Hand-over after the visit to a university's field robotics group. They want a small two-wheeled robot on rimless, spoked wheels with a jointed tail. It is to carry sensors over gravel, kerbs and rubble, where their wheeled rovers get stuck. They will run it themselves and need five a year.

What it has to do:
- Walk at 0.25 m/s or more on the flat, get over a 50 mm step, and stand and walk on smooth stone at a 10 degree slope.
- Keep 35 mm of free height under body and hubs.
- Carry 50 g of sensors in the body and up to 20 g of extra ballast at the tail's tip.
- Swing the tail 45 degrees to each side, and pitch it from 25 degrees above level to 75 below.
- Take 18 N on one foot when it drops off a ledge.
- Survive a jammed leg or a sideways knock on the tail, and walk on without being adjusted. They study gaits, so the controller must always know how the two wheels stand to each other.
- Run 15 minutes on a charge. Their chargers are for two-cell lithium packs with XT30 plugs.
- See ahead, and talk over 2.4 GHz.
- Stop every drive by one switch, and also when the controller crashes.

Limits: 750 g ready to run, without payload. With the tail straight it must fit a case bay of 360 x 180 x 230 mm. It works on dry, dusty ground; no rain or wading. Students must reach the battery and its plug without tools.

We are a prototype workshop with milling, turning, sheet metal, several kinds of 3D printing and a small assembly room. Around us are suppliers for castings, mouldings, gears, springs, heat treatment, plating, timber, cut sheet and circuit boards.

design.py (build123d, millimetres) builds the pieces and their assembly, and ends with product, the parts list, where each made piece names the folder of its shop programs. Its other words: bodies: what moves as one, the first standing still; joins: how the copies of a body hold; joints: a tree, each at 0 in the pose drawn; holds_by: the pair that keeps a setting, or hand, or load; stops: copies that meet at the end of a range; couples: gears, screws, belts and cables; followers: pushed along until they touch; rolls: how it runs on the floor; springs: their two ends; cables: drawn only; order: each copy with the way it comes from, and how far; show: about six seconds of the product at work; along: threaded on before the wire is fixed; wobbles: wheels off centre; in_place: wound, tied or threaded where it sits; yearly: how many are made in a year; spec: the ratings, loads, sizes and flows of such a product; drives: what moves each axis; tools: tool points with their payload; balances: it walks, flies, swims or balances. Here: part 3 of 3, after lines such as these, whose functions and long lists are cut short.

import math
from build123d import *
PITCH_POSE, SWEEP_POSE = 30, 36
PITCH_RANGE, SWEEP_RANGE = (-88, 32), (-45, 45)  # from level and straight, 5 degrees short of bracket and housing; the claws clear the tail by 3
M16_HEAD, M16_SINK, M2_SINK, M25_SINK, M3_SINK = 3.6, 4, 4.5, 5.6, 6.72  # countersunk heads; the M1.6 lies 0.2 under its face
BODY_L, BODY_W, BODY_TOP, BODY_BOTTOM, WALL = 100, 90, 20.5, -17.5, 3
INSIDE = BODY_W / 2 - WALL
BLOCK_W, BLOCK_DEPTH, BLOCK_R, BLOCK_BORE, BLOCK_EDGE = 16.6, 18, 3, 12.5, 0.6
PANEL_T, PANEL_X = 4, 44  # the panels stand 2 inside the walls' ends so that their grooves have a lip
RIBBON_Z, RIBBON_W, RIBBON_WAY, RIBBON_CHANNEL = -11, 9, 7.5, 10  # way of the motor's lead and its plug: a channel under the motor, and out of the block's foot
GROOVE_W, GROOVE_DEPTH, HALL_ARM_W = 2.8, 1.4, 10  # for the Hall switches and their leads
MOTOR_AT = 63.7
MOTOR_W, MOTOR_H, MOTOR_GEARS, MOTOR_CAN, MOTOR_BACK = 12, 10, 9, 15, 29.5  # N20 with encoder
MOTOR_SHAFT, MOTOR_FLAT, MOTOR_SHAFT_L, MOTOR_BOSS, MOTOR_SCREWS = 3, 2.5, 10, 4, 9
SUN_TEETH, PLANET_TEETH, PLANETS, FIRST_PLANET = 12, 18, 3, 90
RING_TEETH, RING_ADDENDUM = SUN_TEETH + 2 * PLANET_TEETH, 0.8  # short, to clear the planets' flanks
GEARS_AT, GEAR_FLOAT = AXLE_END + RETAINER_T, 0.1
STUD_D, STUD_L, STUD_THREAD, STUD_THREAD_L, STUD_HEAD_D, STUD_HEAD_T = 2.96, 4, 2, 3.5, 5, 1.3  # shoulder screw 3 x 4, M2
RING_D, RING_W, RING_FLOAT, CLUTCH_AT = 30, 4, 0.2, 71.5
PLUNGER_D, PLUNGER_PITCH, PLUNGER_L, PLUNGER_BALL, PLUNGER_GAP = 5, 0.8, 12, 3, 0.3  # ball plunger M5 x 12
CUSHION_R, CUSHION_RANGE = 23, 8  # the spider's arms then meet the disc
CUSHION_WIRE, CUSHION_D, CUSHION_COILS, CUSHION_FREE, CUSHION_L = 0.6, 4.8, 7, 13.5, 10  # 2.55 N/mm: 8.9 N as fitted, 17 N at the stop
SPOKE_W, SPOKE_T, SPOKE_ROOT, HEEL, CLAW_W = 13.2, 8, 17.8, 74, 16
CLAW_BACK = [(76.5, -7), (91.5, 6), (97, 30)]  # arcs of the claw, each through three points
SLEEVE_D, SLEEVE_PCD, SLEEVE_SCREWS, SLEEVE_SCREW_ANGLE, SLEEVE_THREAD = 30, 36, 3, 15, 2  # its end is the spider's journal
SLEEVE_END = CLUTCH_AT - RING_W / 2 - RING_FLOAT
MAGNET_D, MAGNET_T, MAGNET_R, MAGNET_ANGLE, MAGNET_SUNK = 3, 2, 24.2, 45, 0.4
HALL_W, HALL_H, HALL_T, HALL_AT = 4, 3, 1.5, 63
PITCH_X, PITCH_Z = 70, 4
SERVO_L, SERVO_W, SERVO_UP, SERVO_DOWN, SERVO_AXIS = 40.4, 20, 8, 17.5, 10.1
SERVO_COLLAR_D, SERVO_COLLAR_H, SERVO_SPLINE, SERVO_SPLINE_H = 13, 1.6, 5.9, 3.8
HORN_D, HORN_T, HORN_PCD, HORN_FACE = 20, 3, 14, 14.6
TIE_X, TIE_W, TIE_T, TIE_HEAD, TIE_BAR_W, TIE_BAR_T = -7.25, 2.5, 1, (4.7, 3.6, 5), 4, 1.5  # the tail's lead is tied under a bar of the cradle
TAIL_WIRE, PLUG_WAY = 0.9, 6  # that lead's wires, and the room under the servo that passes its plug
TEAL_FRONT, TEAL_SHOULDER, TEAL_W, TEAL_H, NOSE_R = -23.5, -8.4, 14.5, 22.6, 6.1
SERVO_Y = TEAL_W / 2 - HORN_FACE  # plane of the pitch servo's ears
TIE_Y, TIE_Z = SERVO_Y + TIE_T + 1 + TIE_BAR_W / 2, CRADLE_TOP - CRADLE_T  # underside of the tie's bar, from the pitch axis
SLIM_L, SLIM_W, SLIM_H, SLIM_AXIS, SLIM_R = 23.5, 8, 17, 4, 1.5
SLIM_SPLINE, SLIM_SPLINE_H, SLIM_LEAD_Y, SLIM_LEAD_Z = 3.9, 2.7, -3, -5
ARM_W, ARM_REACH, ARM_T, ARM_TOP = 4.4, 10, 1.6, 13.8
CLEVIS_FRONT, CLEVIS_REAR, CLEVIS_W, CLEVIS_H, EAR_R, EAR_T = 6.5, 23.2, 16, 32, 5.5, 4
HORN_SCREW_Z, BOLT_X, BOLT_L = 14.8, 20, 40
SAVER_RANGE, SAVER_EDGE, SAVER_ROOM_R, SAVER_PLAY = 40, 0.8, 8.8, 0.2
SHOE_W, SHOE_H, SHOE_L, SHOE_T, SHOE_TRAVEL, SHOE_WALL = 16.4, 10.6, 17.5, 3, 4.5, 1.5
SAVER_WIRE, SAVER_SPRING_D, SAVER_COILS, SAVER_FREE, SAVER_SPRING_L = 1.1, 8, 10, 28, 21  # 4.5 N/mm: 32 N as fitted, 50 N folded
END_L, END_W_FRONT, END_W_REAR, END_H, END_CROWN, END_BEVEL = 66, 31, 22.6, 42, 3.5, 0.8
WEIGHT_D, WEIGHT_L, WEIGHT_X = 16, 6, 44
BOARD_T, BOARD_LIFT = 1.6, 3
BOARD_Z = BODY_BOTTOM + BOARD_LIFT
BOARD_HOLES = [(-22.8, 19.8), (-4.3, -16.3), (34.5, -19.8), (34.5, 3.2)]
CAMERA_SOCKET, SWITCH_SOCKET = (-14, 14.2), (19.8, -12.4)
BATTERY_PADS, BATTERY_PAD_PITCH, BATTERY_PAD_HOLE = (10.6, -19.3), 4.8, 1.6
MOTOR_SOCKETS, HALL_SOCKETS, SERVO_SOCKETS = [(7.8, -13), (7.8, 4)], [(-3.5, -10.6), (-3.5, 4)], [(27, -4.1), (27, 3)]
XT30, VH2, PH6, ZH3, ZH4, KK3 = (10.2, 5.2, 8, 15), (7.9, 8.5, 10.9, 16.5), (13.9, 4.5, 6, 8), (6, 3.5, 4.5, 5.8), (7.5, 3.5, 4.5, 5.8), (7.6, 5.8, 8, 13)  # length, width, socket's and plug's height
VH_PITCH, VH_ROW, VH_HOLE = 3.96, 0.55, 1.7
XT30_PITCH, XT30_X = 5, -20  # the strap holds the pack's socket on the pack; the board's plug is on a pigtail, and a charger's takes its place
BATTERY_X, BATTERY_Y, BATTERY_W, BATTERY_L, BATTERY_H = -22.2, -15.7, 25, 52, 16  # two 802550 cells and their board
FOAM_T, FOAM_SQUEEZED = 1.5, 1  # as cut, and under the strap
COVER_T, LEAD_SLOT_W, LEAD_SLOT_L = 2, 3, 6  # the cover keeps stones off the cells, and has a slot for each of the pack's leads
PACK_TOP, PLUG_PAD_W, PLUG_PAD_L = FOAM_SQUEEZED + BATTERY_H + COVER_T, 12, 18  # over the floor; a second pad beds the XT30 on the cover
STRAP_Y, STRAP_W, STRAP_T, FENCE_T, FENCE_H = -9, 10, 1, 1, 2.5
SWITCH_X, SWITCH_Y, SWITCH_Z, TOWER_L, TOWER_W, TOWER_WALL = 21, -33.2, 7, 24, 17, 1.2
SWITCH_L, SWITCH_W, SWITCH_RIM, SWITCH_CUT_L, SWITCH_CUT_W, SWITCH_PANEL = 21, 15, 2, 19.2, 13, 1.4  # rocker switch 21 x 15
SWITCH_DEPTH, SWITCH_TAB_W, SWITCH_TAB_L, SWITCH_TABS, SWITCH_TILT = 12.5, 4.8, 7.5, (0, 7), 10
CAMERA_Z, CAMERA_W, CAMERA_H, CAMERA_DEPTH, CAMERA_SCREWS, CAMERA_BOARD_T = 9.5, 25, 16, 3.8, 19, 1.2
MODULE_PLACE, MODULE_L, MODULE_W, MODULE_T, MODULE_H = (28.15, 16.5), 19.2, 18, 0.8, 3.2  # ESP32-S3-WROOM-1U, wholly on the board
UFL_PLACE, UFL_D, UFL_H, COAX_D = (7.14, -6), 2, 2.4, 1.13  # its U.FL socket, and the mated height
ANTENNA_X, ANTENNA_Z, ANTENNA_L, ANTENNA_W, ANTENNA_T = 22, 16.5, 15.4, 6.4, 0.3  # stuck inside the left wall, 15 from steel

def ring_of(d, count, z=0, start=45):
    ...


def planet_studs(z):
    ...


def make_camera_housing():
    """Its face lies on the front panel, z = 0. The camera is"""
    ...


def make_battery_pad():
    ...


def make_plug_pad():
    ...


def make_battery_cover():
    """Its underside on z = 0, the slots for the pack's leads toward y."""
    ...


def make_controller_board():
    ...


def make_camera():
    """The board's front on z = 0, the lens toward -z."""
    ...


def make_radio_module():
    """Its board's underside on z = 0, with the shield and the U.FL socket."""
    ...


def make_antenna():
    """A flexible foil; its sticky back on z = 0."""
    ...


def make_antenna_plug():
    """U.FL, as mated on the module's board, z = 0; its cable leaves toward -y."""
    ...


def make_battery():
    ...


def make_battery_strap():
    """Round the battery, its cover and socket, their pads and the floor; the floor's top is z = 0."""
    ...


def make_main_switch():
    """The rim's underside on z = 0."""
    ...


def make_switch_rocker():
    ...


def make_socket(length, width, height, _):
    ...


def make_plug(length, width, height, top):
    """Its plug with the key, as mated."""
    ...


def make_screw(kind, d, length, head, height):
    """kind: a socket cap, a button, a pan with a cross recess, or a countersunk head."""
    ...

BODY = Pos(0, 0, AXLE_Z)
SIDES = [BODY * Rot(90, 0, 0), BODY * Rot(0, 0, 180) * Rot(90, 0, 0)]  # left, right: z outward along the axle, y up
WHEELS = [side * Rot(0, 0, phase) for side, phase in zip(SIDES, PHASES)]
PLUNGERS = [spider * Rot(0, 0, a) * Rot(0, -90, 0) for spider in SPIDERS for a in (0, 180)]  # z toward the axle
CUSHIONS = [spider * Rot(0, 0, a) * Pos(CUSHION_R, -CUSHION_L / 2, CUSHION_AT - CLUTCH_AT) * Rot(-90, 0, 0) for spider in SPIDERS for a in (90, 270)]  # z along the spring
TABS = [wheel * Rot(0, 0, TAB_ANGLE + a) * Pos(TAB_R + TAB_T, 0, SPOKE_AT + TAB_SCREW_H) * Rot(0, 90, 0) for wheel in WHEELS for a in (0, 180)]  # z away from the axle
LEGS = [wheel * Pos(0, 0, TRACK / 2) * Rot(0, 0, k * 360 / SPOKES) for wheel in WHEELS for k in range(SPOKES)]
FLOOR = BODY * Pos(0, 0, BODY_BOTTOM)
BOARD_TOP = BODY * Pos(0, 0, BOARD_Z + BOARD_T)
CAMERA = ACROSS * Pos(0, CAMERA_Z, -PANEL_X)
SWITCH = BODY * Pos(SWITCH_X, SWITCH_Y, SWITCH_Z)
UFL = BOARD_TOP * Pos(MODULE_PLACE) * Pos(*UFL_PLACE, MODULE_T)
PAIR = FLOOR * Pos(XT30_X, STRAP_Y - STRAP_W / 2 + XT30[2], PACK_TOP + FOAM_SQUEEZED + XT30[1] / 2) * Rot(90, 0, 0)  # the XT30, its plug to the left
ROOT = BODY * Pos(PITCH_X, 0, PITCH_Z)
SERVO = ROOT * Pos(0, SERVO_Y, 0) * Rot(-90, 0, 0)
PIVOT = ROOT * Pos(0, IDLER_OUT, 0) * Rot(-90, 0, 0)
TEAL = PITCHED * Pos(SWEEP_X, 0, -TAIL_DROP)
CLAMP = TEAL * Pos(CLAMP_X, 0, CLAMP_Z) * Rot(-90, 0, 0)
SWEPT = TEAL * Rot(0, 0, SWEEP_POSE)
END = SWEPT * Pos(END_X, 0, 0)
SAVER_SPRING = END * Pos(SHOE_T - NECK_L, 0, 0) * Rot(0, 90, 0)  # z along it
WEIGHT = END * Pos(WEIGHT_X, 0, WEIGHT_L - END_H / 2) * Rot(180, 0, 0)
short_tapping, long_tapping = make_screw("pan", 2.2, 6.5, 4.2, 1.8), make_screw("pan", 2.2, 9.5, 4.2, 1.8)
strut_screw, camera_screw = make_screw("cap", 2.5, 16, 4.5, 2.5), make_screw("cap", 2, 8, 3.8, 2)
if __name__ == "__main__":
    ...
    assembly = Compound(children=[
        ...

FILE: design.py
        WEIGHT * Pos(0, 0, WEIGHT_L) * make_screw("sunk", 3, 10, M3_SINK, 1.86),  # Weight screw-1
        CAMERA * make_camera_housing(),  # Camera housing-1
        CAMERA * Pos(0, 0, CAMERA_DEPTH) * make_camera(),  # Camera-1
        *[CAMERA * Pos(x * CAMERA_SCREWS / 2, 0, CAMERA_DEPTH + CAMERA_BOARD_T) * camera_screw for x in (-1, 1)],  # Camera screw
        BODY * Pos(0, 0, BOARD_Z) * make_controller_board(),  # Controller board-1
        *[BOARD_TOP * Pos(p) * short_tapping for p in BOARD_HOLES],  # Board screw
        BOARD_TOP * Pos(MODULE_PLACE) * make_radio_module(),  # Radio module-1
        UFL * make_antenna_plug(),  # Antenna plug-1
        BODY * Pos(ANTENNA_X, -INSIDE, ANTENNA_Z) * Rot(-90, 0, 0) * make_antenna(),  # Antenna-1
        BOARD_TOP * Pos(SWITCH_SOCKET) * make_socket(*VH2),  # Switch socket-1
        BOARD_TOP * Pos(SWITCH_SOCKET) * make_plug(*VH2),  # Switch plug-1
        PAIR * make_socket(*XT30),  # Battery socket-1
        PAIR * make_plug(*XT30),  # Battery plug-1
        BOARD_TOP * Pos(CAMERA_SOCKET) * make_socket(*ZH4),  # Camera socket-1
        BOARD_TOP * Pos(CAMERA_SOCKET) * make_plug(*ZH4),  # Camera plug-1
        *[BOARD_TOP * Pos(p) * make_socket(*PH6) for p in MOTOR_SOCKETS],  # Motor socket
        *[BOARD_TOP * Pos(p) * make_plug(*PH6) for p in MOTOR_SOCKETS],  # Motor plug
        *[BOARD_TOP * Pos(p) * make_socket(*ZH3) for p in HALL_SOCKETS],  # Hall socket
        *[BOARD_TOP * Pos(p) * make_plug(*ZH3) for p in HALL_SOCKETS],  # Hall plug
        *[BOARD_TOP * Pos(p) * make_socket(*KK3) for p in SERVO_SOCKETS],  # Servo socket
        *[BOARD_TOP * Pos(p) * make_plug(*KK3) for p in SERVO_SOCKETS],  # Servo plug
        SWITCH * make_main_switch(),  # Main switch-1
        SWITCH * make_switch_rocker(),  # Switch rocker-1
        FLOOR * Pos(BATTERY_X, BATTERY_Y, 0) * make_battery_pad(),  # Battery pad-1
        FLOOR * Pos(BATTERY_X, BATTERY_Y, FOAM_SQUEEZED) * make_battery(),  # Battery-1
        FLOOR * Pos(BATTERY_X, BATTERY_Y, PACK_TOP - COVER_T) * make_battery_cover(),  # Battery cover-1
        FLOOR * Pos(XT30_X, STRAP_Y - STRAP_W / 2, PACK_TOP) * make_plug_pad(),  # Plug pad-1
        FLOOR * Pos(BATTERY_X, STRAP_Y, 0) * make_battery_strap(),  # Battery strap-1
    ])


# ---------------------------------------------------------------- The product

def copies(name, count, start=1):
    return [f"{name}-{k}" for k in range(start, start + count)]


def spot(frame, x=0, y=0, z=0):
    return [round(v, 3) for v in (frame * Pos(x, y, z)).position]


def way(frame, x, y, z):
    return [round(v, 5) for v in ((frame * Pos(x, y, z)).position - frame.position).normalized()]


def shift(frame, x, y, z):
    return [round(v, 3) for v in (frame * Pos(x, y, z)).position - frame.position]


def put(names, frame=BODY, direction=(0, 0, 1), travel=25):
    return {"put": [names] if isinstance(names, str) else names, "from": way(frame, *direction), "travel": travel}


def lead(d, colours, *stations):
    """Wires side by side. A station is (point, direction, step from wire to wire) in the body, or has its body and frame before these."""
    stations = [station if len(station) == 5 else ("body", BODY, *station) for station in stations]
    return [{"d": d, "finish": f"{colour} plastic",
             "through": [[body, spot(frame, *(Vector(p) + Vector(step) * (k - (len(colours) - 1) / 2))), way(frame, *v)] for body, frame, p, v, step in stations]}
            for k, colour in enumerate(colours)]


def into(socket, kind, pitch):
    """The end of a lead in the top of its plug."""
    return (*socket, BOARD_Z + BOARD_T + kind[3]), DOWN, (pitch, 0, 0)


def thread(d, pitch, start, end, male=False):
    return {"male": male, "d": d, "pitch": pitch, "from": list(start), "to": list(end)}


def printed(folder, finish):
    return {"folder": folder, "material": "PA12", "finish": finish}


def connector(name, kind, finish, grams):
    return {f"{name} {half}": {"bought": kind, "material": "PA6", "finish": finish, "grams": grams} for half in ("socket", "plug")}


UP, DOWN, AFT, FORE, RIGHT, LEFT = (0, 0, 1), (0, 0, -1), (1, 0, 0), (-1, 0, 0), (0, 1, 0), (0, -1, 0)
GREY, DARK, TEAL_DYE, PALE, BLACK = "#77727c plastic", "#453b3f plastic", "#0a7f82 plastic", "#b7b4c2 plastic", "#2e2e31 plastic"
MOTOR = "micro metal gear motor N20 high power, 6 V, 210:1, 150 rpm, 0.29 N m and 1.6 A at stall, with encoder"
BEARING = "thin section ball bearing 6704-2RS, 20 x 27 x 4"
PLUNGER = "ball plunger M5 x 12, slot, steel, reinforced spring, 19 to 30 N"
ANTENNA = "adhesive foil antenna 2.4 GHz, 15.4 x 6.4, with 100 mm of coaxial cable and a U.FL plug"
PITCH_SERVO = "hobby servo standard low profile 45 g, metal gears, two ball bearings, 180 deg, high voltage, 7.4 V, 1.2 N m, 2.2 A at stall"
SWEEP_SERVO = "hobby servo slim 9 g without lugs, metal gears, two ball bearings, 120 deg, high voltage, 7.4 V, 0.46 N m, 1.3 A at stall"
SERVO_WIRES = ("brown", "red", "orange")
ROCKER = "rectangular rocker switch 21 x 15, cut-out 19.2 x 13, 1-pole, 10 A, solder tabs"
# The machine screws and plungers are bought with a nylon locking patch, and the washers captive on their screws. The standards' names leave this out
FASTENERS = {"Floor insert": "INSERT M3x4", "Servo insert": "INSERT M3x4", "Weight insert": "INSERT M3x4", "Clamp insert": "INSERT M3x4", "Keeper insert": "INSERT M2x4", "Cross insert": "INSERT M2x4",
             "Axle insert": "INSERT M2.5x4", "Strut insert": "INSERT M2.5x4", "Pivot insert": "INSERT M2.5x4", "Strut washer": "ISO7089 M2.5", "Pivot washer": "ISO7089 M2.5",
             "Floor screw": "ISO10642 M3x8", "Panel screw": "ISO10642 M2x10", "Axle screw": "ISO10642 M2.5x6", "Weight screw": "ISO10642 M3x10", "Keeper screw": "ISO10642 M2x6", "Sleeve screw": "ISO10642 M2x5",
             "Servo screw": "ISO7380 M3x6", "Pitch horn screw": "ISO7380 M3x6", "Link screw": "ISO7380 M3x8", "Pivot screw": "ISO7380 M2.5x6", "Set screw": "ISO4026 M3x8",
             "Strut screw": "ISO4762 M2.5x16", "Cross bolt": "ISO4762 M2x40", "Camera screw": "ISO4762 M2x8", "Sweep horn screw": "ISO7045 M2x6",
             "Leg screw": "TAPPING 2.2x6.5", "Hub screw": "TAPPING 2.2x6.5", "Board screw": "TAPPING 2.2x6.5",
             "Ear screw": "TAPPING 2.2x9.5", "Cradle screw": "TAPPING 2.2x9.5", "End screw": "TAPPING 2.2x9.5"}
SOCKETS = ["Switch socket-1", "Camera socket-1", *copies("Motor socket", 2), *copies("Hall socket", 2), *copies("Servo socket", 2)]
PLUGS = [name.replace("socket", "plug") for name in SOCKETS]
INSERTS = {"Side wall-1": copies("Floor insert", 2) + copies("Axle insert", 3), "Side wall-2": copies("Floor insert", 2, 3) + copies("Axle insert", 3, 4),
           "Root bracket-1": copies("Strut insert", 4) + copies("Pivot insert", 2), "Servo cradle-1": copies("Servo insert", 4),
           "Sweep housing-1": ["Clamp insert-1"], "Keeper-1": ["Keeper insert-1"], "Lower ear-1": ["Cross insert-1"], "End block-1": ["Weight insert-1"]}
HANDS = ((1, "left"), (2, "right"))
PITCH_TOP = SERVO_UP + SERVO_COLLAR_H + SERVO_SPLINE_H


def of_side(n, name, count):
    """The copies that side n has."""
    return copies(name, count, count * (n - 1) + 1)


def wheel_bodies(n, name):
    counts = {"wheel": {"Ring gear": 1, "Clutch spider": 1, "Clutch plunger": 2, "Clutch ball": 2},
              "hub": {"Inner disc": 1, "Outer disc": 1, "Hub sleeve": 1, "Sleeve screw": SLEEVE_SCREWS, "Index magnet": 1, "Bearing outer ring": 2, "Hub screw": 2, "Cushion spring": 2,
                      "Leg": 4, "Tread": 4, "Cuff": 4, "Leg screw": 8}}
    return {**{f"{name} {body}": [copy for piece, count in pieces.items() for copy in of_side(n, piece, count)] for body, pieces in counts.items()},
            f"{name} sun": [f"Motor shaft-{n}", f"Sun gear-{n}"], **{f"{name} planet {k}": [planet] for k, planet in enumerate(of_side(n, "Planet gear", PLANETS), 1)}}


def wheel_joints(n, name):
    centres = {"wheel": (0, 0, CLUTCH_AT), "sun": (0, 0, MOTOR_AT), **{f"planet {k}": p for k, p in enumerate(planet_studs(GEARS_AT + STUD_L / 2), 1)}}
    return [*[{"name": f"{name} {part}", "type": "hinge", "on": "body", "moves": f"{name} {part}", "at": spot(SIDES[n - 1], *centre), "axis": list(LEFT)} for part, centre in centres.items()],
            {"name": f"{name} cushion", "type": "hinge", "on": f"{name} wheel", "moves": f"{name} hub", "at": spot(SIDES[n - 1], z=SLEEVE_END - 1), "axis": list(LEFT), "range": [-CUSHION_RANGE, CUSHION_RANGE]}]

def wheel_couples(n, name):
    planets = of_side(n, "Planet gear", PLANETS)
    return [*[{"follows": f"{name} planet {k}", "drive": f"{name} wheel", "ratio": RING_TEETH / PLANET_TEETH, "between": [planet, f"Ring gear-{n}"]} for k, planet in enumerate(planets, 1)],
            {"follows": f"{name} sun", "drive": f"{name} planet 1", "ratio": -PLANET_TEETH / SUN_TEETH, "between": [f"Sun gear-{n}", planets[0]]}]


def wheel_springs(n, name):
    return [{"copy": f"Cushion spring-{k}", "from": [f"{name} hub", spot(CUSHIONS[k - 1])], "to": [f"{name} wheel", spot(CUSHIONS[k - 1], z=CUSHION_L)], "window": True} for k in (2 * n - 1, 2 * n)]


def wall_steps(n, name):
    side = SIDES[n - 1]
    return [{"group": f"{name} drive", "steps": [{"put": [f"Stub axle-{n}"]}, put([f"Gear motor-{n}", f"Motor shaft-{n}"], side, DOWN, 35), put(of_side(n, "Motor screw", 2), side)]},
            {"group": f"{name} wall", "steps": [{"put": [f"Side wall-{n}"]}, put(of_side(n, "Floor insert", 2), BODY, DOWN), put(of_side(n, "Axle insert", 3), side),
                                                put(f"@{name} drive", side), put(of_side(n, "Axle screw", 3), side)]}]


def wheel_steps(n, name):
    wheel, legs, pair = WHEELS[n - 1], range(4 * n - 3, 4 * n + 1), (2 * n - 1, 2 * n)
    return [*[{"group": f"leg {k}", "steps": [{"put": [f"Leg-{k}"]}, put(f"Cuff-{k}", LEGS[k - 1], FORE, HEEL), put(f"Tread-{k}", LEGS[k - 1], UP, 20)]} for k in legs],
            {"group": f"{name} sleeve", "steps": [{"put": [f"Hub sleeve-{n}"]}, *[put([f"Bearing outer ring-{k}", f"Bearing inner ring-{k}"], wheel, end) for k, end in zip(pair, (DOWN, UP))]]},
            {"group": f"{name} wheel", "steps": [{"put": [f"Inner disc-{n}"]}, put(f"Index magnet-{n}", wheel, DOWN), put(f"@{name} sleeve", wheel, DOWN), put(of_side(n, "Sleeve screw", SLEEVE_SCREWS), wheel),
                                                 *[put(f"@leg {k}", wheel) for k in legs], put(of_side(n, "Leg screw", 8), wheel)]},
            {"group": f"{name} clutch", "steps": [{"put": [f"Clutch spider-{n}"]}, put(f"Ring gear-{n}", wheel), *[put([f"Clutch plunger-{k}", f"Clutch ball-{k}"], PLUNGERS[k - 1], DOWN, 20) for k in pair]]},
            put(f"@{name} wheel", wheel, travel=30), put(f"Bearing retainer-{n}", wheel), put(f"Sun gear-{n}", wheel), put(of_side(n, "Planet gear", PLANETS), wheel),
            put(of_side(n, "Planet screw", PLANETS), wheel), put(f"@{name} clutch", wheel), put(of_side(n, "Cushion spring", 2), wheel),
            put(f"Outer disc-{n}", wheel), *[put(f"Hub screw-{k}", TABS[k - 1], UP, 16) for k in pair]]


def hall_lead(s, socket, *over_the_board):
    """From the Hall switch along the floor's groove, where the switch's glue holds it, and up through the board's notch; s is -1 on the left."""
    groove, step = BODY_BOTTOM - GROOVE_DEPTH / 2, (0.8, 0, 0)
    return lead(0.6, ("red", "black", "white"), ((0, s * (HALL_AT - HALL_T / 2), HALL_H / 2 - MAGNET_R), UP, step), ((0, s * (HALL_AT - 5.2), groove), (0, -s, 0), step),
                ((0, s * 23.6, groove), (0, -s, 0), step), ((0, s * 20.6, groove + 3.4), UP, step), *over_the_board, into(socket, ZH3, 1.5))


def motor_lead(s, socket, *over_the_board):
    """From the encoder's board along the channel under the motor, and out at the block's foot."""
    y, step = MOTOR_AT - MOTOR_GEARS - MOTOR_CAN - 1.5, (1, 0, 0)
    return lead(0.9, ("red", "black", "yellow", "green", "blue", "white"), ((0, s * y, -MOTOR_H / 2), DOWN, step), ((0, s * (y - 4), 1.2 - RIBBON_CHANNEL), (0, -s, -0.15), step),
                ((0, s * (INSIDE - BLOCK_DEPTH + 2.5), RIBBON_Z), (0, -s, 0), step), *over_the_board, into(socket, PH6, 2))


product = {
    "name": "Two-wheeled wheg robot with a jointed tail",
    "yearly": 5,
    "pieces": {
        "Floor": printed("floor", GREY), "Side wall": printed("side_wall", GREY),
        "Front panel": {"folder": "front_panel", "material": "PET", "finish": "clear"},
        "Rear panel": {"folder": "rear_panel", "material": "PET", "finish": "clear"},
        "Stub axle": {"folder": "stub_axle", "material": "aluminium 6061-T6", "finish": "aluminium"},
        "Bearing retainer": {"folder": "bearing_retainer", "material": "stainless steel 304", "finish": "stainless steel"},
        "Sun gear": {"folder": "sun_gear", "material": "stainless steel 303", "finish": "stainless steel"},
        "Planet gear": {"folder": "planet_gear", "material": "brass C360", "finish": "brass"},
        "Ring gear": {"folder": "ring_gear", "material": "steel C45", "finish": "blackened steel"},
        "Clutch spider": {"folder": "clutch_spider", "material": "aluminium 6061-T6", "finish": "dark grey aluminium"},
        "Cushion spring": {"folder": "cushion_spring", "material": "spring steel", "finish": "steel"},
        "Hub sleeve": {"folder": "hub_sleeve", "material": "aluminium 6061-T6", "finish": GREY.replace("plastic", "aluminium")},
        "Inner disc": printed("inner_disc", GREY), "Outer disc": printed("outer_disc", GREY), "Leg": printed("leg", GREY),
        "Tread": {"folder": "tread", "material": "rubber CR", "finish": GREY.replace("plastic", "rubber")},
        "Cuff": {"folder": "cuff", "material": "resin", "finish": "clear"},
        "Strut": {"folder": "strut", "material": "aluminium 6061-T6", "finish": "aluminium"},
        "Root bracket": printed("root_bracket", DARK), "Servo cradle": printed("servo_cradle", GREY),
        "Idler bush": {"folder": "idler_bush", "material": "acetal (POM)", "finish": "white plastic"},
        "Pitch pin": {"folder": "pitch_pin", "material": "stainless steel 303", "finish": "stainless steel"},
        "Sweep bush": {"folder": "sweep_bush", "material": "acetal (POM)", "finish": "black plastic"},
        "Sweep pin": {"folder": "sweep_pin", "material": "stainless steel 303", "finish": "stainless steel"},
        "Sweep housing": printed("sweep_housing", TEAL_DYE), "Keeper": printed("keeper", GREY),
        "Clevis": printed("clevis", PALE), "Lower ear": printed("lower_ear", PALE), "End cap": printed("end_cap", BLACK), "End block": printed("end_block", BLACK),
        "Saver shoe": printed("saver_shoe", BLACK),
        "Saver spring": {"folder": "saver_spring", "material": "spring steel", "finish": "steel"},
        "Saver tube": {"folder": "saver_tube", "material": "stainless steel 304", "finish": "stainless steel"},
        "Tip weight": {"folder": "tip_weight", "material": "brass C360", "finish": "brass"},
        "Camera housing": printed("camera_housing", PALE), "Battery cover": printed("battery_cover", GREY),
        "Battery pad": {"folder": "battery_pad", "material": "foam", "finish": "black foam"}, "Plug pad": {"folder": "plug_pad", "material": "foam", "finish": "black foam"},
        "Controller board": {"folder": "controller_board", "material": "FR4", "finish": "green plastic"},
        "Gear motor": {"bought": MOTOR, "material": "steel", "finish": "blackened steel", "grams": 10.5, "threads": [thread(1.6, 0.35, p, (*p[:2], -1.5)) for p in ring_of(MOTOR_SCREWS, 2, start=0)]},
        "Motor shaft": {"bought": MOTOR, "material": "steel", "finish": "steel", "grams": 1.5},
        "Bearing outer ring": {"bought": BEARING, "material": "bearing steel 100Cr6", "finish": "steel", "grams": 3.4},
        "Bearing inner ring": {"bought": BEARING, "material": "bearing steel 100Cr6", "finish": "steel", "grams": 2.3},
        "Clutch plunger": {"bought": PLUNGER, "material": "mild steel", "finish": "blackened steel", "grams": 1.4, "threads": [thread(PLUNGER_D, PLUNGER_PITCH, (0, 0, -PLUNGER_L), (0, 0, 0), male=True)]},
        "Clutch ball": {"bought": PLUNGER, "material": "hardened steel", "finish": "steel", "grams": 0.11},
        "Planet screw": {"bought": "shoulder screw 3 x 4, M2, low head", "material": "hardened steel", "finish": "blackened steel", "grams": 0.5,
                         "threads": [thread(STUD_THREAD, 0.4, (0, 0, 0), (0, 0, -STUD_THREAD_L), male=True)]},
        "Motor screw": {"bought": "countersunk screw M1.6 x 6", "material": "steel", "finish": "blackened steel", "grams": 0.1, "threads": [thread(1.6, 0.35, (0, 0, -1), (0, 0, -6), male=True)]},
        "Pitch servo": {"bought": PITCH_SERVO, "material": "pa6, glass-filled", "finish": "black plastic", "grams": 43.8},
        "Pitch output": {"bought": PITCH_SERVO, "material": "steel", "finish": "steel", "grams": 1.2, "threads": [thread(3, 0.5, (0, 0, PITCH_TOP), (0, 0, PITCH_TOP - 6))]},
        "Pitch horn": {"bought": PITCH_SERVO, "material": "aluminium", "finish": "aluminium", "grams": 2.5, "threads": [thread(3, 0.5, p, (*p[:2], HORN_FACE - HORN_T)) for p in ring_of(HORN_PCD, 4, HORN_FACE, start=0)]},
        "Sweep servo": {"bought": SWEEP_SERVO, "material": "aluminium", "finish": TEAL_DYE, "grams": 8.5},
        "Sweep output": {"bought": SWEEP_SERVO, "material": "steel", "finish": "steel", "grams": 0.5, "threads": [thread(2, 0.4, (0, 0, SLIM_H + SLIM_SPLINE_H), (0, 0, SLIM_H + SLIM_SPLINE_H - 4.2))]},
        "Sweep horn": {"bought": SWEEP_SERVO, "material": "aluminium", "finish": "aluminium", "grams": 0.4},
        "Index magnet": {"bought": "MAGNET 3x2", "finish": "blackened steel"},
        "Hall switch": {"bought": "Hall switch TO-92 flat, 7 mT, 3.3 V 3 mA", "material": "epoxy", "finish": "black plastic", "grams": 0.1},
        "Camera": {"bought": "camera module 2 MP with vision processor and serial port, 24 x 16, 3.3 V 0.2 A", "material": "FR4", "finish": "black plastic", "grams": 4},
        "Radio module": {"bought": "controller and radio module ESP32-S3-WROOM-1U with U.FL socket, 3.3 V 0.35 A", "material": "FR4", "finish": "steel", "grams": 2},
        "Antenna": {"bought": ANTENNA, "material": "PET", "finish": "black plastic", "grams": 0.1},
        "Antenna plug": {"bought": ANTENNA, "material": "brass", "finish": "brass", "grams": 0.1},
        "Battery": {"bought": "lithium polymer battery pack 2S, 16 x 25 x 52, 7.4 V, 1000 mAh, 10 A, with protection and balancing board and thermistor", "material": "lithium polymer", "finish": "blue plastic", "grams": 48},
        "Battery strap": {"bought": "hook-and-loop strap 10 x 130", "material": "fabric", "finish": "black fabric", "grams": 1},
        "Lead tie": {"bought": "nylon cable tie 2.5 wide, closed round a flat bar and cut", "material": "pa66", "finish": "black plastic", "grams": 0.1},
        "Main switch": {"bought": ROCKER, "material": "pa66", "finish": "black plastic", "grams": 3},
        "Switch rocker": {"bought": ROCKER, "material": "pa66", "finish": "black plastic", "grams": 1},
        **connector("Battery", "XT30 connector pair, 15 A", "yellow plastic", 0.9),
        **connector("Switch", "JST VH connector pair, 2 ways, 10 A", "white plastic", 0.6),
        **connector("Motor", "JST PH connector pair, 6 ways, 2 A", "white plastic", 0.3),
        **connector("Hall", "JST ZH connector pair, 3 ways", "white plastic", 0.1),
        **connector("Camera", "JST ZH connector pair, 4 ways", "white plastic", 0.1),
        **connector("Servo", "keyed 2.54 mm connector pair, 3 ways, 4 A", "white plastic", 0.4),
        **{name: {"bought": standard} for name, standard in FASTENERS.items()},
    },
    "bodies": {
        "body": ["Floor-1"],
        **wheel_bodies(*HANDS[0]), **wheel_bodies(*HANDS[1]),
        "tail root": ["Pitch output-1", "Pitch horn-1", "Pitch horn screw-1", *copies("Link screw", 4), "Idler bush-1", "Sweep housing-1", *copies("Sweep bush", 2),
                      "Sweep servo-1", "Clamp insert-1", "Set screw-1", "Keeper-1", "Keeper insert-1", "Keeper screw-1"],
        "tail tip": ["Sweep output-1", "Sweep horn-1", "Clevis-1", "Sweep horn screw-1", "Lower ear-1", "Sweep pin-1", "Ear screw-1", "Cross insert-1", "Cross bolt-1", "Saver tube-1"],
        "tail end": ["End cap-1", "End block-1", *copies("End screw", 2), "Weight insert-1", "Tip weight-1", "Weight screw-1", "Saver spring-1"],
        "shoe": ["Saver shoe-1"],
        "rocker": ["Switch rocker-1"],
    },
    "joins": [
        *[[insert, host, "press"] for host, inserts in INSERTS.items() for insert in inserts],  # the inserts are knurled, and melted in with a hot tip
        *[[ring, f"Hub sleeve-{n}", "press"] for n in (1, 2) for ring in of_side(n, "Bearing outer ring", 2)],  # each against its shoulder; the inner rings slide on, between shoulder and retainer
        *[[f"Index magnet-{n}", f"Inner disc-{n}", "glue"] for n in (1, 2)],
        *[[f"{name}-{k}", f"Leg-{k}", "glue"] for name in ("Cuff", "Tread") for k in range(1, 9)],
        *[[hall, "Floor-1", "glue"] for hall in copies("Hall switch", 2)],
        *[[part, "Controller board-1", "solder"] for part in (*SOCKETS, "Radio module-1")],
        ["Antenna-1", "Side wall-1", "glue"], ["Antenna plug-1", "Radio module-1", "press"],
        ["Idler bush-1", "Sweep housing-1", "press"], ["Sweep pin-1", "Lower ear-1", "press"],  # both knurled
        *[[bush, "Sweep housing-1", "press"] for bush in copies("Sweep bush", 2)],
        ["Sweep horn-1", "Clevis-1", "glue"],  # its pocket carries the torque, and the glue takes up the play
        ["Main switch-1", "Floor-1", "snap"], ["Battery pad-1", "Floor-1", "glue"], ["Plug pad-1", "Battery cover-1", "glue"], ["Lead tie-1", "Servo cradle-1", "tie"],
        *[["Battery strap-1", held, "tie"] for held in ("Battery-1", "Battery cover-1", "Battery socket-1", "Floor-1")],  # closed by hook and loop
    ],
    "joints": [
        *wheel_joints(*HANDS[0]), *wheel_joints(*HANDS[1]),
        {"name": "tail pitch", "type": "hinge", "on": "body", "moves": "tail root", "at": spot(ROOT), "axis": [0, -1, 0], "range": [a - PITCH_POSE for a in PITCH_RANGE]},
        {"name": "tail sweep", "type": "hinge", "on": "tail root", "moves": "tail tip", "at": spot(TEAL), "axis": way(TEAL, *UP), "range": [a - SWEEP_POSE for a in SWEEP_RANGE]},
        {"name": "tail saver", "type": "hinge", "on": "tail tip", "moves": "tail end", "at": spot(SWEPT, BOLT_X), "axis": way(TEAL, *UP), "range": [-SAVER_RANGE, SAVER_RANGE]},
        {"name": "saver shoe", "type": "slide", "on": "tail end", "moves": "shoe", "at": spot(END, SHOE_L / 2), "axis": way(END, *AFT), "range": [0, SHOE_TRAVEL]},
        {"name": "main switch", "type": "hinge", "on": "body", "moves": "rocker", "at": spot(SWITCH, z=SWITCH_RIM / 2), "axis": [0, 1, 0], "range": [0, 2 * SWITCH_TILT], "holds_by": ["Main switch-1", "Switch rocker-1"]},
    ],
    "couples": [*wheel_couples(*HANDS[0]), *wheel_couples(*HANDS[1])],
    "followers": [{"joint": "saver shoe", "between": ["Saver shoe-1", "Clevis-1"], "toward": -1}],
    "springs": [*wheel_springs(*HANDS[0]), *wheel_springs(*HANDS[1]),
                {"copy": "Saver spring-1", "from": ["shoe", spot(SAVER_SPRING)], "to": ["tail end", spot(SAVER_SPRING, z=SAVER_SPRING_L)]}],
    "stops": [*[{"joint": f"{name} cushion", "at": a, "between": [f"Inner disc-{n}", f"Clutch spider-{n}"]} for n, name in HANDS for a in (-CUSHION_RANGE, CUSHION_RANGE)],
              *[{"joint": "tail saver", "at": a, "between": ["End cap-1", "Clevis-1"]} for a in (-SAVER_RANGE, SAVER_RANGE)]],
    # A wheel is rated at a quarter of its motor's stall x 4 x 0.9. At full speed a footfall brings it 28 mJ, of the 51 that the cushion takes: this gives 5.3 degrees,
    # and the torque rises to 0.66 N m. The peak is the clutch's, which slips only in a jam or a drop, and then puts 0.22 N m on gears that bear 0.25.
    # The servos are rated at a third of their stall. After a slip the Hall switch gives the wheel's angle again.
    "drives": [
        *[{"joint": f"{name} wheel", "by": [f"Gear motor-{n}", f"Motor shaft-{n}"], "rated": 0.26, "peak": 0.8, "speed": 190} for n, name in HANDS],
        {"joint": "tail pitch", "by": ["Pitch servo-1", "Pitch output-1"], "rated": 0.4, "peak": 1.2, "speed": 350},
        {"joint": "tail sweep", "by": ["Sweep servo-1", "Sweep output-1"], "rated": 0.15, "peak": 0.46, "speed": 400},
    ],
    # The body carries the sensors; the tail's tip, which braces on the ground, carries more ballast
    "tools": [{"on": "Floor-1", "at": spot(BODY), "payload_kg": 0.05}, {"on": "End block-1", "at": spot(END, END_L + END_CROWN), "payload_kg": 0.02}],
    "balances": True,
    "rolls": {"along": [-1, 0, 0], "wheels": [[f"{name} wheel", *of_side(n, "Tread", 4)] for n, name in HANDS], "wobbles": True},
    # Rails: battery 7.4 V, 7 A peak, through the XT30 pair, the 7.5 A fuse and the main switch, which cuts every drive.
    #   7.4 V: DRV8411, 1.6 A a bridge, duty held to 6 V; it sleeps unless the controller keeps it awake.
    #   7.4 V through a MOSFET that the same line switches: pitch servo 2.2 A, sweep servo 1.3 A.
    #   3.3 V, 2 A step-down: ESP32-S3, gyroscope, encoders, Hall switches, camera.
    # Wheel motors: bridges B (left) and A (right), by the outer wires of a six-way ribbon; the inner four are the encoder's supply and channels.
    # Hall switches: controller inputs, three-way leads. Servos: controller pulses, brown, red and orange leads.
    # Camera: the controller's serial port, four-way lead. Antenna: coaxial cable to the module's U.FL socket.
    # Battery and switch: 0.5 mm2 wires. The pigtail is soldered to the board; the switch is wired and sleeved on the bench, and its plug passes the cut-out ahead of it.
    # Only the sweep servo's lead flexes: the housing's slit grips it, the tie holds it, and it hangs slack between.
    "cables": [
        *lead(1.6, ("black", "red"), ((XT30_X, BATTERY_Y + BATTERY_L / 2 - 1, BODY_BOTTOM + PACK_TOP - COVER_T), (0, -0.5, 1), (XT30_PITCH, 0, 0)), ("body", PAIR, (0, 0, 0), UP, (XT30_PITCH, 0, 0))),
        *lead(1.6, ("black", "red"), ("body", PAIR, (0, 0, XT30[3]), UP, (XT30_PITCH, 0, 0)), ((-16, -32, 7.5), (0.7, -0.6, 0.5), (2.5, 2.5, 0)), ((-4, -33, 10.2), (1, 0.5, 0), (-1.2, 2.4, 0)),
              ((BATTERY_PADS[0] - 2, BATTERY_PADS[1] - 2.5, 7.5), (0.5, 0.8, -0.8), (3.4, -1, 0)), ((*BATTERY_PADS, BOARD_Z + BOARD_T), DOWN, (BATTERY_PAD_PITCH, 0, 0))),
        *lead(1.6, ("red", "red"), ((SWITCH_X + sum(SWITCH_TABS) / 2, SWITCH_Y + SWITCH_TAB_W / 2, SWITCH_Z - SWITCH_DEPTH - 0.6 * SWITCH_TAB_L), RIGHT, (SWITCH_TABS[1], 0, 0)),
              ((23.5, -23.2, -2), UP, (5.5, 0, 0)), ((20.6, -17.8, 9), (-0.2, 1, 0), (4.4, 0, 0)), into(SWITCH_SOCKET, VH2, VH_PITCH)),
        *lead(COAX_D, ("grey",), ("body", UFL, (0, -3.5, UFL_H - 0.8), LEFT, AFT), ((36.2, 0, -10.4), LEFT, AFT), ((36.2, -24, -10.4), LEFT, AFT), ((36.2, -40.4, 7), UP, AFT),
              ((ANTENNA_X + ANTENNA_L / 4, ANTENNA_T + COAX_D / 2 - INSIDE, ANTENNA_Z), FORE, AFT)),
        *motor_lead(-1, MOTOR_SOCKETS[0], ((0, -22.2, -7.4), UP, (1, 0, 0)), ((0.4, -21.4, -1), (0.1, 0.4, 1), (1, 0, 0)), ((3.8, -17.2, 3.6), (0.6, 0.8, 0), (1.3, -0.1, 0))),
        *motor_lead(1, MOTOR_SOCKETS[1], ((0, 23, -10.6), (0, -1, 0.4), (1, 0, 0)), ((7.5, 7.3, -1.9), (0.15, -1, 0), (1.9, 0, 0))),
        *hall_lead(-1, HALL_SOCKETS[0], ((-0.6, -20, -11), (-0.2, 0.2, 1), (0.8, 0, 0)), ((-3.5, -13.8, -3.8), RIGHT, (1.2, 0, 0))),
        *hall_lead(1, HALL_SOCKETS[1], ((0, 17.6, -11.7), (0, -1, 0.1), (0.8, 0, 0)), ((-3.4, 11.5, -8.6), (-0.5, -0.7, 1), (0.9, 0, 0)), ((-4, 7, -4.1), LEFT, (1.2, 0, 0))),
        *lead(0.6, ("red", "black", "yellow", "green"), ((CAMERA_DEPTH + CAMERA_BOARD_T / 2 - PANEL_X, CAMERA_W / 2 - 0.5, CAMERA_Z - 3.5), RIGHT, (0, 0, 0.8)), ((-33, 16, 1), (1, 0, -0.7), (0.4, 0, 0.7)),
              ((-20, 14.6, -1.5), AFT, (0, 0, 0.9)), into(CAMERA_SOCKET, ZH4, 1.5)),
        *lead(1.1, SERVO_WIRES, ((PITCH_X + SERVO_AXIS - SERVO_L, SERVO_Y - SERVO_DOWN + 4, PITCH_Z), FORE, (0, 0, 1.2)), ((31, -19.4, 4.8), (-1, 0.5, 0.1), (0, 0, 1.3)), ((27.2, -10, 6.4), RIGHT, (-1.2, 0, 0.5)), into(SERVO_SOCKETS[0], KK3, -2.54)),
        *lead(TAIL_WIRE, SERVO_WIRES, *[("tail root", TEAL, (x, SLIM_LEAD_Y, SLIM_LEAD_Z), FORE, (0, 0, TAIL_WIRE)) for x in (SLIM_AXIS - SLIM_L, TEAL_FRONT - 1)],
              ("body", ROOT, (8, TIE_Y, -16.5), FORE, (0, 1.4, 1)), *[("body", ROOT, (x, TIE_Y, TIE_Z - TAIL_WIRE / 2), FORE, (0, 1, 0)) for x in (TIE_X + 4, TIE_X - 5)],
              ("body", ROOT, (-28, -2, -13), FORE, (0, 1, 0)),
              ((36.4, -0.6, -2), (-0.1, 0, 1), (0, 1, 0)), ((32, 1.4, 4.6), (-0.9, 0.4, 0), (-0.6, 1.2, 0)), into(SERVO_SOCKETS[1], KK3, -2.54)),
    ],
    # Each lead goes in with its unit and already has its plug, which is threaded through then; the plugs are listed where they are mated
    "order": [
        *wall_steps(*HANDS[0]), *wall_steps(*HANDS[1]),
        {"group": "keeper", "steps": [{"put": ["Keeper-1"]}, put("Keeper insert-1", TEAL, DOWN)]},
        {"group": "teal housing", "steps": [{"put": ["Sweep housing-1"]}, put("Clamp insert-1", CLAMP), put("Idler bush-1", SERVO), put("Sweep bush-2", TEAL, DOWN)]},
        {"group": "pitch drive", "steps": [
            {"put": ["Servo cradle-1"]}, put(copies("Servo insert", 4), SERVO), put(["Pitch servo-1", "Pitch output-1"], SERVO), put(copies("Servo screw", 4), SERVO),
            put("Pitch horn-1", SERVO), put("Pitch horn screw-1", SERVO), put("@teal housing", SERVO), put(copies("Link screw", 4), SERVO)]},
        {"group": "end block", "steps": [
            {"put": ["End block-1"]}, put("Weight insert-1", WEIGHT), put("Tip weight-1", WEIGHT), put("Weight screw-1", WEIGHT), put("End cap-1", END, FORE, 30), put(copies("End screw", 2), END, DOWN),
            put("Saver spring-1", END, FORE, 35), put("Saver shoe-1", END, FORE, 30)]},
        {"group": "clevis", "steps": [{"put": ["Clevis-1"]}, {"put": ["Sweep horn-1"], "path": [shift(SWEPT, 0, 0, CLEVIS_H / 2 - EAR_T - ARM_TOP - 0.1), shift(SWEPT, -25, 0, 0)]},
                                      put("@end block", END, AFT), put("Saver tube-1", TEAL, DOWN, 35)]},
        {"group": "lower ear", "steps": [{"put": ["Lower ear-1"]}, put("Sweep pin-1", TEAL), put("Cross insert-1", TEAL, DOWN)]},
        # The set screw is tightened when the hinge has centred the servo, with the lower ear held against its flange
        {"group": "tail", "steps": [
            {"put": ["Root bracket-1"]}, put(copies("Strut insert", 4), BODY, FORE), put(copies("Pivot insert", 2), PIVOT), put("@pitch drive", BODY, DOWN, 60), put(copies("Cradle screw", 2), BODY, DOWN),
            put("Pitch pin-1", PIVOT), put(copies("Pivot washer", 2), PIVOT), put(copies("Pivot screw", 2), PIVOT),
            put("@keeper", TEAL), put("Keeper screw-1", TEAL, DOWN, 30), put(["Sweep servo-1", "Sweep output-1"], TEAL, AFT, 30), put("Sweep bush-1", TEAL),
            put("@clevis", TEAL, UP, 35), put("Sweep horn screw-1", TEAL), put("@lower ear", TEAL, DOWN), put("Ear screw-1", TEAL, DOWN),
            put("Cross bolt-1", TEAL, UP, 45), put("Set screw-1", CLAMP),
            put(copies("Strut", 4), BODY, FORE, 30), put("Rear panel-1", BODY, FORE, 30), put(copies("Strut washer", 4), BODY, FORE), put(copies("Strut screw", 4), BODY, FORE),
            {"put": ["Lead tie-1"], "in_place": "tied"}]},
        {"group": "front", "steps": [{"put": ["Front panel-1"]}, put("Camera housing-1", CAMERA), put("Camera-1", CAMERA), put(copies("Camera screw", 2), CAMERA)]},
        {"group": "board", "steps": [{"put": ["Controller board-1"]}, put("Radio module-1"), put(SOCKETS)]},
        {"put": ["Floor-1"]}, put(copies("Hall switch", 2)), put("@board"), put(copies("Board screw", 4)), put(["Main switch-1", "Switch rocker-1"]), put("Battery pad-1"),
        put("@left wall", travel=40), put("@right wall", travel=40), put(copies("Floor screw", 4), BODY, DOWN), put("Antenna-1", BODY, RIGHT, 10), put("Antenna plug-1", travel=35),
        put("@tail", travel=50), put("@front", travel=45), put(copies("Panel screw", 4), BODY, DOWN),
        *wheel_steps(*HANDS[0]), *wheel_steps(*HANDS[1]),
        put("Battery-1", travel=45), put("Battery cover-1"), put("Plug pad-1"), put(["Battery socket-1", "Battery plug-1"]), {"put": ["Battery strap-1"], "in_place": "tied"}, put(PLUGS, travel=35),
    ],
    "show": [
        {"move": {"main switch": 20, "tail pitch": -61, "tail sweep": -36}, "seconds": 1},
        {"move": {"roll": 250, "tail sweep": -81}, "seconds": 1, "steady": True},
        {"move": {"roll": 500, "tail sweep": 9}, "seconds": 1, "steady": True},
        {"move": {"roll": 750, "tail sweep": -81}, "seconds": 1, "steady": True},
        {"move": {"roll": 1000, "tail pitch": 0, "tail sweep": 0}, "seconds": 1, "steady": True},
    ],
    "spec": {"grams": 580, "volts": 7.4,
             # The brief's 18 N on one claw after a drop, 2.6 times the weight with both payloads; the tail's tip on the ground with its servo stalled, at the shortest lever of its sweep; the drives at their peak
             "loads": [{"on": "Leg-2", "newtons": 18, "way": list(UP), "at": spot(LEGS[1], *CLAW_BACK[1])},
                       {"on": "End block-1", "newtons": 10.4, "way": way(END, *UP), "at": spot(END, END_L, 0, -END_H / 2)},
                       {"joint": "left wheel", "newton_metres": 0.8}, {"joint": "tail pitch", "newton_metres": 1.2}, {"joint": "tail sweep", "newton_metres": 0.46}]},
}
